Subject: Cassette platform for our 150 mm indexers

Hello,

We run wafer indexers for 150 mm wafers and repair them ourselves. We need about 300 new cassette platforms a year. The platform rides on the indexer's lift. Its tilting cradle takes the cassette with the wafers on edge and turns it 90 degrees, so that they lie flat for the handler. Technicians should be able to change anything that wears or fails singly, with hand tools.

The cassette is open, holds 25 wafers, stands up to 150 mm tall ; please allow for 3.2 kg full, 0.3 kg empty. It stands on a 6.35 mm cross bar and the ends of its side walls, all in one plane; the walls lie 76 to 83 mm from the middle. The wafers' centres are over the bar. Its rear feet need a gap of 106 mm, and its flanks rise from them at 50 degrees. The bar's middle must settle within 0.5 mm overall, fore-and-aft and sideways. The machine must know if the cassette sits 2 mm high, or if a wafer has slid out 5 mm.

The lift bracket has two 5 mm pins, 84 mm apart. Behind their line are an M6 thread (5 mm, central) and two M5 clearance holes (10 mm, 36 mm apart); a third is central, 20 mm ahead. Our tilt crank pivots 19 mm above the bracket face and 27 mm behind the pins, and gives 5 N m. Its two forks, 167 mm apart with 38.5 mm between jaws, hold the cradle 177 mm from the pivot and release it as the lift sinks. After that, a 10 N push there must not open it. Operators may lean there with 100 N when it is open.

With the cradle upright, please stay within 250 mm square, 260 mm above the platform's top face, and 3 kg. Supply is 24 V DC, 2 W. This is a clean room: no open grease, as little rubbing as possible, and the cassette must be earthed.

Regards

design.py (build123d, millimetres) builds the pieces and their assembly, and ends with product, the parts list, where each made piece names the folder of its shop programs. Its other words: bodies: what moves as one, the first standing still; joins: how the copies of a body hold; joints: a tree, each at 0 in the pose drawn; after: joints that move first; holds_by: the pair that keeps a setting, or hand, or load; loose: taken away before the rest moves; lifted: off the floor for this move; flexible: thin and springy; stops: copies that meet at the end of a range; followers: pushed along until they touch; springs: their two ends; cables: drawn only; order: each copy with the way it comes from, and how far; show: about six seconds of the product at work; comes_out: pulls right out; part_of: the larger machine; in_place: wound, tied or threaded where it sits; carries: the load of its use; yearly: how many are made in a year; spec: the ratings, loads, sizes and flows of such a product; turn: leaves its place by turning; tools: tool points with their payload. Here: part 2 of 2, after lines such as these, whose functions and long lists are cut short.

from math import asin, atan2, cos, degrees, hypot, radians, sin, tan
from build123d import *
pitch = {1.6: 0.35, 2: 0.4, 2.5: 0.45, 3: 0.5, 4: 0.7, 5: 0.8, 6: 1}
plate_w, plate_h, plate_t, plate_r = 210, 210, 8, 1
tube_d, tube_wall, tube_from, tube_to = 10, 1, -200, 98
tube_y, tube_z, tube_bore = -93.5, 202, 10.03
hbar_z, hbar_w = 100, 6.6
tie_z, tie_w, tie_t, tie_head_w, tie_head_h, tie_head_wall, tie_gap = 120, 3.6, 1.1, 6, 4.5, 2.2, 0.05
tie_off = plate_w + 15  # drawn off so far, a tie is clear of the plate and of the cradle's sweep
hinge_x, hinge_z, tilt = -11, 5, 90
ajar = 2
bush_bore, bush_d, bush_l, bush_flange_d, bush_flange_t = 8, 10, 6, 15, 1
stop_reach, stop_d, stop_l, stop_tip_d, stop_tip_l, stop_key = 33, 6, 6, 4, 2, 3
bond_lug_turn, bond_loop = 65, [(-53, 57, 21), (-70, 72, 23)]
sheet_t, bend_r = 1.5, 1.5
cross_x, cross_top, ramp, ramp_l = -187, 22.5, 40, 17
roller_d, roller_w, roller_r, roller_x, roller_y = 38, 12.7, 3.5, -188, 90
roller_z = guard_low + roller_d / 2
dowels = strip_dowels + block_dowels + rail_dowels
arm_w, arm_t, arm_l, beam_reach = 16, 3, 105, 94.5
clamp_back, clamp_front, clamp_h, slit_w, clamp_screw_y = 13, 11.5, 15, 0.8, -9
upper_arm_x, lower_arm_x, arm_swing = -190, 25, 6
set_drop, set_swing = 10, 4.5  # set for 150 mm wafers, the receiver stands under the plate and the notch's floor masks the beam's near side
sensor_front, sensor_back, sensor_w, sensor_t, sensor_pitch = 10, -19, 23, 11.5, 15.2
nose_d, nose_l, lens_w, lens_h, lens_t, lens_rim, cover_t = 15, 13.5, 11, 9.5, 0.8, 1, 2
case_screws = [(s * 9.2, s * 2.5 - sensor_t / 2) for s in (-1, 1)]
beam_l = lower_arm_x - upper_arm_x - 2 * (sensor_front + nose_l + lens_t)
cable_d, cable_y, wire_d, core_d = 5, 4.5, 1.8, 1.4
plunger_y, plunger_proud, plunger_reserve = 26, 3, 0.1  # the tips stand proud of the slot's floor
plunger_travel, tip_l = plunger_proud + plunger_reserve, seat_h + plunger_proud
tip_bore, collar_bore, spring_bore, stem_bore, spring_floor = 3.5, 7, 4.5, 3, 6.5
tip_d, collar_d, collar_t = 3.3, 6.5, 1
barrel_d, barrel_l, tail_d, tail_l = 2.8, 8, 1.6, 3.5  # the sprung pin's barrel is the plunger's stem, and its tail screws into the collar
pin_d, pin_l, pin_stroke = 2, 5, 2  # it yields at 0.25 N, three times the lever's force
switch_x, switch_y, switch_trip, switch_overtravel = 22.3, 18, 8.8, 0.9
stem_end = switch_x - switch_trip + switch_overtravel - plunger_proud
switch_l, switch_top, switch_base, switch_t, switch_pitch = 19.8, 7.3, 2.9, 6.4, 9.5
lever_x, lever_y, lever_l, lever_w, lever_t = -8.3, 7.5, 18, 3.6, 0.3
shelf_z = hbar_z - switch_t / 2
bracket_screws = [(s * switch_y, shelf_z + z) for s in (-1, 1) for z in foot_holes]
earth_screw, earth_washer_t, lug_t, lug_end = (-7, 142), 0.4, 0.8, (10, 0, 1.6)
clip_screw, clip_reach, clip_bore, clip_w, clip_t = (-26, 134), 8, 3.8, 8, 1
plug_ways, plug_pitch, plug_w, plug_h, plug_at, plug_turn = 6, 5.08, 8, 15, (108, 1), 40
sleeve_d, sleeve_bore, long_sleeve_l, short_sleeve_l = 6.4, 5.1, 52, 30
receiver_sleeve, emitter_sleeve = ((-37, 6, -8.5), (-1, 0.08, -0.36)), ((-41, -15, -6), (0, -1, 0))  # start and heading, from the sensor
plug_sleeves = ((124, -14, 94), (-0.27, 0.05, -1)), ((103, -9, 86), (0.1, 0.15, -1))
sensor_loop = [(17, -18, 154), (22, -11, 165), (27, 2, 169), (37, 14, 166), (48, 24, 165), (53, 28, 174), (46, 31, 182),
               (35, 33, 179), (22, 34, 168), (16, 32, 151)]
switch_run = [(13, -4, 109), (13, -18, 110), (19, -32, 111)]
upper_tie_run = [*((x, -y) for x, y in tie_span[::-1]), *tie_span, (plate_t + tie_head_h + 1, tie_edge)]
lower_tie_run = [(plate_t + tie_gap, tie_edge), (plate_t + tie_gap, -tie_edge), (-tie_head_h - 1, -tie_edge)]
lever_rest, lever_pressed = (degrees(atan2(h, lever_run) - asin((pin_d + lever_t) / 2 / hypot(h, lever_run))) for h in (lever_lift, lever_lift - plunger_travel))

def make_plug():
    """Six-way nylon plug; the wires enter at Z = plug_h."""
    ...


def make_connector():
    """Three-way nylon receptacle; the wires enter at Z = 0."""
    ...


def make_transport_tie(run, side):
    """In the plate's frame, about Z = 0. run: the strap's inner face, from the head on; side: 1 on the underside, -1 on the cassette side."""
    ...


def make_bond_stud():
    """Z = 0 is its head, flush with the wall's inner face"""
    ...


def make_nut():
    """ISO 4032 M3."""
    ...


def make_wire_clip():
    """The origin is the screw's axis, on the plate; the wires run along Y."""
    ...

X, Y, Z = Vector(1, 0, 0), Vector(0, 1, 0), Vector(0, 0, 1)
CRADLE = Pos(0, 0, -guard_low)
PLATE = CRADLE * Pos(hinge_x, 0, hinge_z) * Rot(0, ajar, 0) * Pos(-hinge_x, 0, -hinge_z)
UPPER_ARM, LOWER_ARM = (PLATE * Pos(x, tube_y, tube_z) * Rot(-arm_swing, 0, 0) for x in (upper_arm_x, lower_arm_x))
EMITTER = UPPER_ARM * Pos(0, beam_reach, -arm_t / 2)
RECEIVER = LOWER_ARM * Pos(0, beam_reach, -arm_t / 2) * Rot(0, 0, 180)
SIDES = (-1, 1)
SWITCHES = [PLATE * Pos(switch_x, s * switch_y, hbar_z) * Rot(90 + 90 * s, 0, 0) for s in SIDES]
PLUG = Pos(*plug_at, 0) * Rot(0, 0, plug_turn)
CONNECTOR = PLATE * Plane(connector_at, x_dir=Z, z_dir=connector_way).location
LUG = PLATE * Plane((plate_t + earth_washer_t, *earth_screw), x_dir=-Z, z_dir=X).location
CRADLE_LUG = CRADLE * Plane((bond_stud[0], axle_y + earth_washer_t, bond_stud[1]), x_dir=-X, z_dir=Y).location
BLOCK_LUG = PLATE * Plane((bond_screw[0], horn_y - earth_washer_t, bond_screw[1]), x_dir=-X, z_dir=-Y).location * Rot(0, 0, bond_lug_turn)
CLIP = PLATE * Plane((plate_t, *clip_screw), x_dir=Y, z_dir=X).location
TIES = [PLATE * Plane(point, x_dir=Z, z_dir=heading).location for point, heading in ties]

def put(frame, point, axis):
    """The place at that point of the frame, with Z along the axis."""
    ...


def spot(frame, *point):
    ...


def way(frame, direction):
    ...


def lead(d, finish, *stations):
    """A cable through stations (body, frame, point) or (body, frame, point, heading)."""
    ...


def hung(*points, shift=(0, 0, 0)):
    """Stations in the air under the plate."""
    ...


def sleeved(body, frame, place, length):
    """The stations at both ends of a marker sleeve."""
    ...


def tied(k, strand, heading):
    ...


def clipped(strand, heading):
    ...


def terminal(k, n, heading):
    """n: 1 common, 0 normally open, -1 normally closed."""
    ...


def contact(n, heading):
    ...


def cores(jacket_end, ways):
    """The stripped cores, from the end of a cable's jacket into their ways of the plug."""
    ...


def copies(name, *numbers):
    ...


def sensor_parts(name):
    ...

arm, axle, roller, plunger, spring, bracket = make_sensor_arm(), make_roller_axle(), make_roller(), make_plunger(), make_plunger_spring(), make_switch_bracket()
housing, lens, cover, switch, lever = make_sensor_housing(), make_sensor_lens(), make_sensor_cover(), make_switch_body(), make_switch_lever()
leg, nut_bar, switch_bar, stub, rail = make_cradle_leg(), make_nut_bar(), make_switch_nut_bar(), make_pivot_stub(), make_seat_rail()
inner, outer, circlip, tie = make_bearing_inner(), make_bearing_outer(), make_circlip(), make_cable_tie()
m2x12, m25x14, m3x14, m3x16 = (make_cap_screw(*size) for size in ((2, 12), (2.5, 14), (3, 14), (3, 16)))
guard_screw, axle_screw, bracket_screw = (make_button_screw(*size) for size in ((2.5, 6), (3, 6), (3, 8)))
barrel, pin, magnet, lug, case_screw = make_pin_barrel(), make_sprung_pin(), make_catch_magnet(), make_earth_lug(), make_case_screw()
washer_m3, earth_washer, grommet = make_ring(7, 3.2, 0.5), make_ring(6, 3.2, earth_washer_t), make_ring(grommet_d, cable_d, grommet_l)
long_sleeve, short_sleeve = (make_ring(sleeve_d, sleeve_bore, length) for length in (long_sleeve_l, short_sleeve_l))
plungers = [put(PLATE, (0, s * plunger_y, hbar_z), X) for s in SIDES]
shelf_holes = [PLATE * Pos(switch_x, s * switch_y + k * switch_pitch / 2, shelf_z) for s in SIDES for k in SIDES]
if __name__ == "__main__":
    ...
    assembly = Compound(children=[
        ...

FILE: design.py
        *[put(place, (0, clamp_screw_y, -clamp_h / 2), -Z) * m3x14 for place in (UPPER_ARM, LOWER_ARM)],  # Clamp screw
        EMITTER * housing,  # Emitter-1
        EMITTER * lens,  # Emitter lens-1
        EMITTER * cover,  # Emitter cover-1
        *[put(EMITTER, (sensor_front, y, z), X) * case_screw for y, z in case_screws],  # Emitter case screw
        RECEIVER * housing,  # Receiver-1
        RECEIVER * lens,  # Receiver lens-1
        RECEIVER * cover,  # Receiver cover-1
        *[put(RECEIVER, (sensor_front, y, z), X) * case_screw for y, z in case_screws],  # Receiver case screw
        *[put(place, (0, s * sensor_pitch / 2, -sensor_t), -Z) * m25x14 for place in (EMITTER, RECEIVER) for s in SIDES],  # Sensor screw
        *[place * plunger for place in plungers],  # Plunger
        *[place * Pos(0, 0, collar_t) * barrel for place in plungers],  # Pin barrel
        *[place * Pos(0, 0, stem_end) * pin for place in plungers],  # Sprung pin
        *[place * Pos(0, 0, collar_t) * spring for place in plungers],  # Plunger spring
        *[PLATE * Pos(plate_t, s * switch_y, shelf_z) * bracket for s in SIDES],  # Switch bracket
        *[put(PLATE, (plate_t + sheet_t, y, z), X) * bracket_screw for y, z in bracket_screws],  # Bracket screw
        *[place * switch for place in SWITCHES],  # Seating switch
        *[place * Pos(lever_x, lever_y, 0) * Rot(0, 0, -lever_rest) * lever for place in SWITCHES],  # Switch lever
        *[place * Pos(0, 0, switch_t) * m2x12 for place in shelf_holes],  # Switch screw
        *[PLATE * Plane((switch_x, s * switch_y, shelf_z - sheet_t), x_dir=Y, z_dir=-Z).location * switch_bar for s in SIDES],  # Switch nut bar
        *[place * Pos(0, 0, -earth_washer_t) * earth_washer for place in (LUG, BLOCK_LUG, CRADLE_LUG)],  # Earth washer
        *[place * lug for place in (LUG, BLOCK_LUG, CRADLE_LUG)],  # Earth lug
        *[place * Pos(0, 0, lug_t) * bracket_screw for place in (LUG, BLOCK_LUG)],  # Earth screw
        CRADLE_LUG * Pos(0, 0, -earth_washer_t - sheet_t) * make_bond_stud(),  # Earth stud-1
        CRADLE_LUG * Pos(0, 0, lug_t) * make_nut(),  # Earth nut-1
        CLIP * make_wire_clip(),  # Wire clip-1
        CLIP * Pos(0, 0, 2 * clip_t) * bracket_screw,  # Clip screw-1
        PLUG * make_plug(),  # Sensor plug-1
        CONNECTOR * make_connector(),  # Seating connector-1
        *[place * long_sleeve for place in (put(RECEIVER, *receiver_sleeve), put(PLATE, *plug_sleeves[0]))],  # Long marker sleeve
        *[place * short_sleeve for place in (put(EMITTER, *emitter_sleeve), put(PLATE, *plug_sleeves[1]))],  # Short marker sleeve
        *[place * tie for place in TIES],  # Cable tie
        PLATE * Pos(0, 0, tie_z) * make_transport_tie(upper_tie_run, -1),  # Upper transport tie-1
        PLATE * Pos(0, 0, tie_z) * make_transport_tie(lower_tie_run, 1),  # Lower transport tie-1
    ])

alloy, stainless, black, grey = "aluminium 6061-T6", "stainless steel", "#121212 anodised aluminium", "#6b7073 plastic"
polished = {"material": "stainless steel 304", "finish": "polished stainless steel"}
sensor = "through-beam {}, infrared, beam 3.5 across, 10-30 V DC 35 mA, 1 ms, with 5 mm cable"
emitter, receiver, seating = sensor.format("emitter"), sensor.format("receiver"), "subminiature lever switch, 30 V DC 0.1 A, 0.08 N"
sprung = "spring-loaded pin 2.8 x 8 with M1.6 tail, round end 2, stroke 2, 0.25 to 0.55 N"
gland = (sensor_back - cover_t - 1.5, cable_y, -sensor_t / 2)
emitter_end, receiver_end = (plug_pitch, -2, plug_h + 11), (-plug_pitch, -2, plug_h + 11)
both = (1, 2)
out, under, aside = way(PLATE, -X), way(PLATE, X), [[0, s, 0] for s in SIDES]
hands = ("left", "right")
all_dowels = copies("Dowel", *range(1, len(dowels) + 1))

product = {
    "name": "Wafer cassette indexer platform",
    "yearly": 300,
    "part_of": "wafer cassette indexer",
    "pieces": {
        "Plate": {"folder": "plate", "material": alloy, "finish": black},
        "Seat strip": {"folder": "seat_strip", "material": alloy, "finish": "#4a2418 anodised aluminium"},
        "Seat rail": {"folder": "seat_rail", "material": "acetal (POM)", "finish": "black plastic"},  # the conductive grade, POM-C ELS
        **{f"Pivot block {hand}": {"folder": f"pivot_block_{hand}", "material": alloy, "finish": black} for hand in hands},
        **{f"Cradle side {hand}": {"folder": f"cradle_side_{hand}", **polished} for hand in hands},
        "Cradle leg": {"folder": "cradle_leg", **polished, "material": "stainless steel 430"},  # magnetic; the welding grade, 1.4510
        "Nut bar": {"folder": "nut_bar", "material": "stainless steel 304", "finish": stainless},
        "Switch nut bar": {"folder": "switch_nut_bar", "material": "stainless steel 304", "finish": stainless},
        "Pivot stub": {"folder": "pivot_stub", **polished},
        "Cross member": {"folder": "cross_member", **polished},
        **{f"Guard {hand}": {"folder": f"guard_{hand}", **polished} for hand in hands},
        "Roller axle": {"folder": "roller_axle", **polished},
        "Roller": {"folder": "roller", "material": "acetal (POM)", "finish": "white plastic"},
        "Sensor tube": {"folder": "sensor_tube", **polished},
        "Sensor arm": {"folder": "sensor_arm", "material": alloy, "finish": "aluminium"},
        "Plunger": {"folder": "plunger", "material": "acetal (POM)", "finish": "black plastic"},
        "Plunger spring": {"folder": "plunger_spring", "material": "stainless steel 304", "finish": stainless},
        "Switch bracket": {"folder": "switch_bracket", "material": "stainless steel 304", "finish": stainless},
        "Emitter": {"bought": emitter, "material": "PBT-GF30", "finish": "#f0d428 plastic", "grams": 17},
        "Emitter lens": {"bought": emitter, "material": "acrylic", "finish": "#4a2c10 plastic", "grams": 0.1},
        "Emitter cover": {"bought": emitter, "material": "PBT-GF30", "finish": "black plastic", "grams": 1},
        "Receiver": {"bought": receiver, "material": "PBT-GF30", "finish": "#f0d428 plastic", "grams": 17},
        "Receiver lens": {"bought": receiver, "material": "acrylic", "finish": "#4a2c10 plastic", "grams": 0.1},
        "Receiver cover": {"bought": receiver, "material": "PBT-GF30", "finish": "black plastic", "grams": 1},
        **{f"{name} case screw": {"bought": unit, "material": "stainless steel 304", "finish": "blackened steel", "grams": 0.15}
           for name, unit in (("Emitter", emitter), ("Receiver", receiver))},
        "Pin barrel": {"bought": sprung, "material": "brass C360", "finish": "nickel", "grams": 0.25,
                       "threads": [{"male": True, "d": tail_d, "pitch": pitch[tail_d], "from": [0, 0, 0], "to": [0, 0, -tail_l]}]},
        "Sprung pin": {"bought": sprung, "material": "brass C360", "finish": "nickel", "grams": 0.1},
        "Catch magnet": {"bought": "pot magnet 10 x 4.5, NdFeB, countersunk for M3, 13 N", "material": "mild steel S235", "finish": "nickel", "grams": 2},
        "Seating switch": {"bought": seating, "material": "PBT-GF30", "finish": "black plastic", "grams": 1.6},
        "Switch lever": {"bought": seating, "material": "stainless steel 304", "finish": stainless, "grams": 0.3},
        "Sensor plug": {"bought": "six-way keyed plug with crimp contacts, pitch 5.08, 250 V 5 A", "material": "PA6", "finish": "white plastic", "grams": 5},
        "Seating connector": {"bought": "three-way keyed receptacle with crimp contacts, pitch 3.7, 250 V 5 A", "material": "PA6", "finish": "white plastic", "grams": 3},
        "Long marker sleeve": {"bought": "cable marker sleeve 52 long", "material": "PVC", "finish": "white plastic", "grams": 0.8},
        "Short marker sleeve": {"bought": "cable marker sleeve 30 long", "material": "PVC", "finish": "white plastic", "grams": 0.5},
        "Cable tie": {"bought": "cable tie 2.5 wide", "material": "PA6", "finish": "#e6dcc3 plastic", "grams": 0.1},
        **{f"{name} transport tie": {"bought": "releasable cable tie 3.6 x 250", "material": "PA6", "finish": "black plastic", "grams": 1.1, "flexible": True}
           for name in ("Upper", "Lower")},
        "Pivot bush": {"bought": f"flanged plain bearing 8 x 10 x 6, dry-running polymer, bore {bush_bore} E10 once pressed in", "material": "acetal (POM)",
                       "finish": "black plastic", "grams": 0.4},
        "Stop screw": {"bought": "set screw M6 x 6 with nylon tip and locking patch", "material": "stainless steel 304", "finish": "blackened steel", "grams": 1,
                       "threads": [{"male": True, "d": stop_d, "pitch": pitch[stop_d], "from": [0, 0, stop_tip_l + stop_l], "to": [0, 0, stop_tip_l]}]},
        "Earth lug": {"bought": "crimp ring terminal M3", "material": "copper", "finish": "tin", "grams": 0.5},
        "Earth washer": {"bought": "toothed washer DIN 6798 A 3.2", "material": "stainless steel 304", "finish": stainless, "grams": 0.06},
        "Wire clip": {"bought": "P-clip for a bundle of 3.6, M3", "material": "PA6", "finish": "black plastic", "grams": 0.3},
        "Grommet": {"bought": "sleeve grommet 5 x 8.4 x 15", "material": "rubber EPDM", "finish": "black rubber", "grams": 0.6},
        "Circlip": {"bought": "internal circlip DIN 472 16 x 1", "material": "spring steel", "finish": stainless, "grams": 0.5, "flexible": True},
        "Bearing outer ring": {"bought": "BEARING 625"},
        "Bearing inner ring": {"bought": "BEARING 625"},
        **{name: {"bought": size, "finish": stainless} for name, size in {
            "Strip screw": "ISO10642 M3x16", "Dowel": "ISO2338 3x10",
            "Guard screw": "ISO7380 M2.5x6", "Axle washer": "ISO7089 M3", "Axle screw": "ISO7380 M3x6", "Pinch screw": "ISO4762 M3x16",
            "Clamp screw": "ISO4762 M3x14", "Sensor screw": "ISO4762 M2.5x14", "Clip screw": "ISO7380 M3x8", "Bracket screw": "ISO7380 M3x8",
            "Earth screw": "ISO7380 M3x8", "Earth stud": "STUD M3x6", "Earth nut": "ISO4032 M3", "Switch screw": "ISO4762 M2x12"}.items()},
        "Rail screw": {"bought": "ISO10642 M3x12", "finish": "blackened steel"},
        "Magnet screw": {"bought": "ISO10642 M3x8", "finish": "blackened steel"},
        "Block screw": {"bought": "ISO10642 M4x16", "finish": "blackened steel"},
    },
    # Plug, connector, sleeves and ties hang on their leads, and are counted with the nearest body
    "bodies": {
        "platform": ["Plate-1"],
        "cradle": ["Cradle side left-1", "Cradle side right-1", "Cross member-1", "Guard left-1", "Guard right-1", *copies("Guard screw", 1, 2, 3, 4),
                   *(c for name in ("Cradle leg", "Nut bar", "Pivot stub", "Roller axle", "Axle washer", "Axle screw") for c in copies(name, *both)),
                   *copies("Bearing inner ring", 1, 2, 3, 4), "Earth stud-1", "Earth washer-3", "Earth lug-3", "Earth nut-1"],
        **{f"{hand} roller": [f"Roller-{n}", f"Circlip-{n}", *copies("Bearing outer ring", 2 * n - 1, 2 * n)] for n, hand in zip(both, hands)},
        "upper arm": ["Sensor arm-1", "Clamp screw-1", *sensor_parts("Emitter"), *copies("Sensor screw", 1, 2), "Short marker sleeve-1"],
        "lower arm": ["Sensor arm-2", "Clamp screw-2", *sensor_parts("Receiver"), *copies("Sensor screw", 3, 4), "Long marker sleeve-1"],
        **{f"{hand} plunger": [f"Plunger-{n}", f"Pin barrel-{n}"] for n, hand in zip(both, hands)},
        **{f"{hand} pin": [f"Sprung pin-{n}"] for n, hand in zip(both, hands)},
        **{f"{hand} lever": [f"Switch lever-{n}"] for n, hand in zip(both, hands)},
        "upper tie": ["Upper transport tie-1"],
        "lower tie": ["Lower transport tie-1"],
    },
    "joins": [
        *([f"Cradle side {hand}-1", other, "weld"] for n, hand in zip(both, hands)  # TIG, in a jig
          for other in ("Cross member-1", f"Cradle leg-{n}", f"Nut bar-{n}", f"Pivot stub-{n}", f"Roller axle-{n}")),
        *([f"Pivot bush-{n}", f"Pivot block {hand}-1", "press"] for n, hand in zip(both, hands)),
        *([dowel, "Plate-1", "press"] for dowel in all_dowels),
        ["Earth stud-1", "Cradle side right-1", "press"],  # the grade for stainless sheet, age-hardened A286, which is harder than the wall
        *([ring, f"Roller-{n}", "press"] for n in both for ring in copies("Bearing outer ring", 2 * n - 1, 2 * n)),
        *([f"Circlip-{n}", f"Roller-{n}", "snap"] for n in both),
        ["Sensor tube-1", "Plate-1", "clamp"],
        *([f"Grommet-{n}", "Sensor tube-1", "press"] for n in both),  # they also grip the emitter's cable
    ],
    "joints": [
        # As shipped, and on a bench, the transport ties hold the cradle. They are taken off once the plate is bolted to the host's lift.
        # In use the plate lies level. At the top of the lift's stroke the host's tilt crank, which turns about the hinge's line, takes each roller
        # in a fork that is open toward the hinge: jaws 38.5 apart and 4 thick, as wide as the tread, reaching 15 past the axle. The sinking lift
        # draws the rollers out of the forks, and the catch magnets keep the closed cradle on its stops. No track passes the guards or the lips.
        {"name": "tilt", "type": "hinge", "on": "platform", "moves": "cradle", "at": spot(CRADLE, hinge_x, 0, hinge_z), "axis": [0, -1, 0],
         "range": [-ajar, tilt - ajar], "holds_by": ["Catch magnet-1", "Cradle leg-1"], "lifted": True},
        {"name": "upper tie", "type": "slide", "on": "platform", "moves": "upper tie", "at": spot(PLATE, 0, 0, tie_z), "axis": out,
         "range": [0, tie_off], "loose": True},
        {"name": "lower tie", "type": "slide", "on": "platform", "moves": "lower tie", "at": spot(PLATE, plate_t, 0, tie_z), "axis": aside[0],
         "range": [0, tie_off], "loose": True, "after": {"upper tie": tie_off}},
        *({"name": f"{hand} roller", "type": "hinge", "on": "cradle", "moves": f"{hand} roller",
           "at": spot(CRADLE, roller_x, s * (roller_y - roller_w / 2), roller_z), "axis": [0, 1, 0]} for s, hand in zip(SIDES, hands)),
        # With its clamp slack, an arm swings as far as its lead allows; the upper one comes off once its lead is drawn out
        {"name": "upper arm", "type": "turn-slide", "on": "platform", "moves": "upper arm", "at": spot(UPPER_ARM, 0, 0, 0), "axis": under,
         "range": {"slide": [tube_from + arm_w / 2 - upper_arm_x, beam_l], "turn": [-90, 90]}, "comes_out": True, "holds_by": ["Sensor arm-1", "Sensor tube-1"]},
        # The lower one swings toward the wafers only once the receiver's nose is drawn out of the notch.
        {"name": "lower arm", "type": "turn-slide", "on": "platform", "moves": "lower arm", "at": spot(LOWER_ARM, 0, 0, 0), "axis": under,
         "range": {"slide": [plate_t + arm_w / 2 - lower_arm_x, tube_to - arm_w / 2 - lower_arm_x], "turn": [-set_swing, 90]},
         "after": {"lower arm.slide": set_drop}, "comes_out": True, "holds_by": ["Sensor arm-2", "Sensor tube-1"]},
        *({"name": f"{hand} plunger", "type": "slide", "on": "platform", "moves": f"{hand} plunger", "at": spot(PLATE, 0, s * plunger_y, hbar_z),
           "axis": under, "range": [0, plunger_travel]} for s, hand in zip(SIDES, hands)),
        *({"name": f"{hand} pin", "type": "slide", "on": f"{hand} plunger", "moves": f"{hand} pin", "at": spot(PLATE, stem_end, s * plunger_y, hbar_z),
           "axis": out, "range": [0, pin_stroke]} for s, hand in zip(SIDES, hands)),
        *({"name": f"{hand} lever", "type": "hinge", "on": "platform", "moves": f"{hand} lever", "at": spot(place, lever_x, lever_y, 0),
           "axis": way(place, Z), "range": [0, lever_rest - lever_pressed]} for place, hand in zip(SWITCHES, hands)),
    ],
    "stops": [
        *({"joint": "tilt", "at": -ajar, "between": [f"Cradle leg-{n}", f"Stop screw-{n}"]} for n in both),
        *({"joint": "tilt", "at": tilt - ajar, "between": [f"Cradle leg-{n}", f"Stop screw-{n + 2}"]} for n in both),
        *({"joint": f"{hand} plunger", "at": 0, "between": [f"Plunger-{n}", "Seat strip-1"]} for n, hand in zip(both, hands)),
        *({"joint": f"{hand} plunger", "at": plunger_travel, "between": [f"Plunger-{n}", "Plate-1"]} for n, hand in zip(both, hands)),
    ],
    "followers": [{"joint": f"{hand} lever", "between": [f"Switch lever-{n}", f"Sprung pin-{n}"], "toward": -1} for n, hand in zip(both, hands)],
    "springs": [{"copy": f"Plunger spring-{n}", "from": [f"{hand} plunger", spot(PLATE, collar_t, s * plunger_y, hbar_z)],
                 "to": ["platform", spot(PLATE, spring_floor, s * plunger_y, hbar_z)]} for n, s, hand in zip(both, SIDES, hands)],
    # One rail: 24 V DC from the host, which fuses it; 0.2 A at most. There are no drives; the host stops its lift on a broken beam or an open seating loop.
    # Sensor plug, ways 1 to 4: receiver +24 V, 0 V, light output, dark output (35 mA, and 100 mA switched). Ways 5 and 6: emitter +24 V, 0 V (35 mA).
    # Seating connector: white to the left switch, on to the right switch, and back by blue, through common and normally open of each (10 mA);
    # the third way earths the plate. The cradle is bonded to the right pivot block by a loop of extra-flexible lead, and the block to the plate by
    # its two screws; the rails drain the cassette through theirs. Threads, countersinks and the lugs' seats are masked in anodising.
    "cables": [
        lead(cable_d, grey, ("upper arm", EMITTER, gland, -X), *sleeved("upper arm", EMITTER, emitter_sleeve, short_sleeve_l),
             ("upper arm", UPPER_ARM, (-39, 21, -3), -Y), ("platform", PLATE, (tube_from - 4, tube_y, tube_z), X), ("platform", PLATE, (tube_to, tube_y, tube_z), X),
             *hung((122, -88, 192), (138, -64, 176), (134, -34, 152), (112, -16, 117)), *sleeved("platform", PLATE, plug_sleeves[1], short_sleeve_l),
             ("platform", PLUG, emitter_end)),
        lead(cable_d, grey, ("lower arm", RECEIVER, gland, -X), *sleeved("lower arm", RECEIVER, receiver_sleeve, long_sleeve_l), *hung((131, -13, 137)),
             *sleeved("platform", PLATE, plug_sleeves[0], long_sleeve_l), ("platform", PLUG, receiver_end)),
        *cores(receiver_end, (1, 2, 3, 4)), *cores(emitter_end, (5, 6)),
        lead(wire_d, "white plastic", contact(0, -1), *clipped(-1, 1), *hung(*sensor_loop, (16, 25, 135), (19, 25, 119)), tied(1, 1, -1),
             *hung(*switch_run, shift=(0, 0, 1)), tied(0, 1, 1), *hung((44, -39, 114), (54, -31, 110), (53, -17, 103), (42, -11, 100.5)), terminal(0, 1, -1)),
        lead(wire_d, "white plastic", terminal(0, 0, 1), *hung((39, -19, 100), (46, -27, 104), (41, -35, 109)), tied(0, -1, -1),
             *hung(*switch_run[::-1], shift=(0, 0, -1)), tied(1, -1, 1), *hung((25, 26, 108), (37, 29, 110), (47, 24, 106), (41, 18, 100)), terminal(1, 0, -1)),
        lead(wire_d, "#2a4a9a plastic", terminal(1, 1, 1), *hung((44, 11, 100.5)), tied(2, 0, 1), *hung((67, 22, 111), (59, 25, 118), (42, 27, 119), (24, 29, 128)),
             *hung(*sensor_loop[::-1], shift=(-1, 2.4, -0.5)), *clipped(1, -1), contact(-1, 1)),
        lead(wire_d, "green plastic", ("platform", LUG, lug_end, X), *hung((13, -12, 123)), contact(1, 1)),
        lead(wire_d, "green plastic", ("cradle", CRADLE_LUG, lug_end, X), *(("cradle", CRADLE, p) for p in bond_loop), ("platform", BLOCK_LUG, lug_end, -X)),
    ],
    # The axle, magnet and switch screws go in with threadlocker. The closed stops are set so that the legs just lie on their magnets.
    "order": [
        {"put": ["Plate-1"]},
        {"put": all_dowels, "from": out, "travel": 15},
        {"put": copies("Stop screw", *both), "from": under, "travel": 15},
        {"put": copies("Seat rail", *both), "from": out, "travel": 15},
        {"put": copies("Rail screw", 1, 2, 3, 4), "from": out, "travel": 20},
        {"put": copies("Catch magnet", *both), "from": out, "travel": 20},
        {"put": copies("Magnet screw", *both), "from": out, "travel": 20},
        {"put": copies("Plunger spring", *both), "from": out, "travel": 20},
        *({"group": f"{hand} detector", "steps": [
            {"put": [f"Plunger-{n}"]},
            {"put": [f"Pin barrel-{n}", f"Sprung pin-{n}"], "from": under, "travel": 10}]} for n, hand in zip(both, hands)),
        *({"put": [f"@{hand} detector"], "from": out, "travel": 25} for hand in hands),
        {"put": ["Seat strip-1"], "from": out, "travel": 20},
        {"put": copies("Strip screw", 1, 2, 3, 4), "from": out, "travel": 20},
        *({"group": f"{hand} switch", "steps": [
            {"put": [f"Switch bracket-{n}"]},
            {"put": [f"Seating switch-{n}", f"Switch lever-{n}"], "from": way(PLATE, Z), "travel": 15},
            {"put": [f"Switch nut bar-{n}"], "from": way(PLATE, -Z), "travel": 30},
            {"put": copies("Switch screw", 2 * n - 1, 2 * n), "from": way(PLATE, Z), "travel": 20}]} for n, hand in zip(both, hands)),

        *({"put": [f"@{hand} switch"], "from": under, "travel": 30} for hand in hands),
        {"put": copies("Bracket screw", 1, 2, 3, 4), "from": under, "travel": 30},
        *({"put": [f"{name}-1"], "from": under, "travel": 20} for name in ("Earth washer", "Earth lug", "Earth screw", "Wire clip", "Clip screw")),
        *({"group": f"{hand} side", "steps": [
            {"put": [f"Cradle side {hand}-1"]},
            *([{"put": ["Earth stud-1"], "from": aside[0], "travel": 10}] if hand == "right" else []),
            {"put": [f"Nut bar-{n}"], "from": [0, 0, -1], "travel": 60},
            {"put": [f"Pivot stub-{n}", f"Roller axle-{n}"], "from": aside[n - 1], "travel": 45},
            {"put": [f"Cradle leg-{n}"], "from": [1, 0, 0], "travel": 20}]} for n, hand in zip(both, hands)),
        *({"group": f"{hand} pivot", "steps": [
            {"put": [f"Pivot block {hand}-1"]},
            {"put": [f"Stop screw-{n + 2}"], "from": way(PLATE, -Z), "travel": 20},
            *({"put": [f"Earth {name}-2"], "from": aside[0], "travel": 30} for name in ("washer", "lug", "screw") if hand == "right"),
            {"put": [f"Pivot bush-{n}"], "from": aside[2 - n], "travel": 12}]} for n, hand in zip(both, hands)),
        {"group": "cradle", "steps": [
            {"put": ["Cross member-1"]},
            *({"put": [f"@{hand} side"], "from": aside[n - 1], "travel": 20} for n, hand in zip(both, hands)),
            *({"put": [f"@{hand} pivot"], "from": aside[n - 1], "travel": 45} for n, hand in zip(both, hands))]},
        {"put": ["@cradle"], "from": out, "travel": 40},
        {"put": copies("Block screw", 1, 2, 3, 4), "from": under, "travel": 30},
        *({"put": [part], "from": aside[1], "travel": 40} for part in ("Earth washer-3", "Earth lug-3", "Earth nut-1")),
        *({"put": [f"Guard {hand}-1"], "from": aside[n - 1], "travel": 55} for n, hand in zip(both, hands)),
        *({"put": copies("Guard screw", 2 * n - 1, 2 * n), "from": aside[n - 1], "travel": 20} for n in both),
        *({"group": f"{hand} wheel", "steps": [
            {"put": [f"Roller-{n}"]},
            *({"put": [f"Bearing outer ring-{k}", f"Bearing inner ring-{k}"], "from": aside[2 - n], "travel": 18} for k in (2 * n, 2 * n - 1)),
            {"put": [f"Circlip-{n}"], "from": aside[2 - n], "travel": 10}]} for n, hand in zip(both, hands)),
        *({"put": [part], "from": aside[n - 1], "travel": 30} for n, hand in zip(both, hands) for part in (f"@{hand} wheel", f"Axle washer-{n}", f"Axle screw-{n}")),
        {"put": ["Sensor tube-1"], "from": out, "travel": 110},
        {"put": ["Pinch screw-1"], "from": aside[0], "travel": 25},
        *({"group": f"{name} on its arm", "steps": [
            {"put": [f"Sensor arm-{n}"]},
            {"put": sensor_parts(name), "from": way(UPPER_ARM, -Z), "travel": 15},
            {"put": [*copies("Sensor screw", 2 * n - 1, 2 * n), f"Clamp screw-{n}"], "from": way(UPPER_ARM, -Z), "travel": 20}]} for n, name in zip(both, ("Emitter", "Receiver"))),
        {"put": ["@Emitter on its arm"], "from": out, "travel": 30},
        {"put": ["@Receiver on its arm"], "from": under, "travel": 90},
        *({"put": [f"Grommet-{n}"], "from": side, "travel": 25} for n, side in zip(both, (out, under))),
        {"put": [*copies("Long marker sleeve", *both), *copies("Short marker sleeve", *both)], "from": [0, 1, 0], "travel": 20},
        {"put": ["Sensor plug-1", "Seating connector-1"], "from": under, "travel": 20},
        {"put": copies("Cable tie", 1, 2, 3), "in_place": "tied"},
        {"put": ["Lower transport tie-1"], "from": aside[0], "travel": tie_off},
        {"put": ["Upper transport tie-1"], "from": out, "travel": 30},
    ],
    "tools": [{"on": "Cradle side left-1", "at": spot(CRADLE, cross_x / 2, 0, hbar_z), "payload_kg": 3.2}],  # the middle of a full cassette
    "carries": [{"on": ["Cradle side left-1", "Cradle side right-1"], "newtons": 32}],
    "show": [
        {"move": {"upper tie": tie_off}, "seconds": 0.3},
        {"move": {"lower tie": tie_off}, "seconds": 0.3},
        {"move": {"lower arm.slide": set_drop}, "seconds": 0.2},
        {"move": {"upper arm.turn": -set_swing, "lower arm.turn": -set_swing}, "seconds": 0.3},
        {"move": {"tilt": tilt - ajar, "left roller": 500, "right roller": 500}, "seconds": 1.8},
        {"move": {"tilt": -ajar, "left roller": 0, "right roller": 0}, "seconds": 1.8},
        {"move": {"left plunger": plunger_proud, "right plunger": plunger_proud}, "seconds": 0.4},
        {"move": {"left plunger": 0, "right plunger": 0, "tilt": 0}, "seconds": 0.4},
        {"move": {"upper arm.turn": 0, "lower arm.turn": 0}, "seconds": 0.2},
        {"move": {"lower arm.slide": 0}, "seconds": 0.2},
        {"move": {"lower tie": 0}, "seconds": 0.3},
        {"move": {"upper tie": 0}, "seconds": 0.3},
    ],
    "spec": {"grams": 2000, "volts": 24, "watts": 2,
             "loads": [{"on": "Seat strip-1", "newtons": 32, "way": under}]},
}
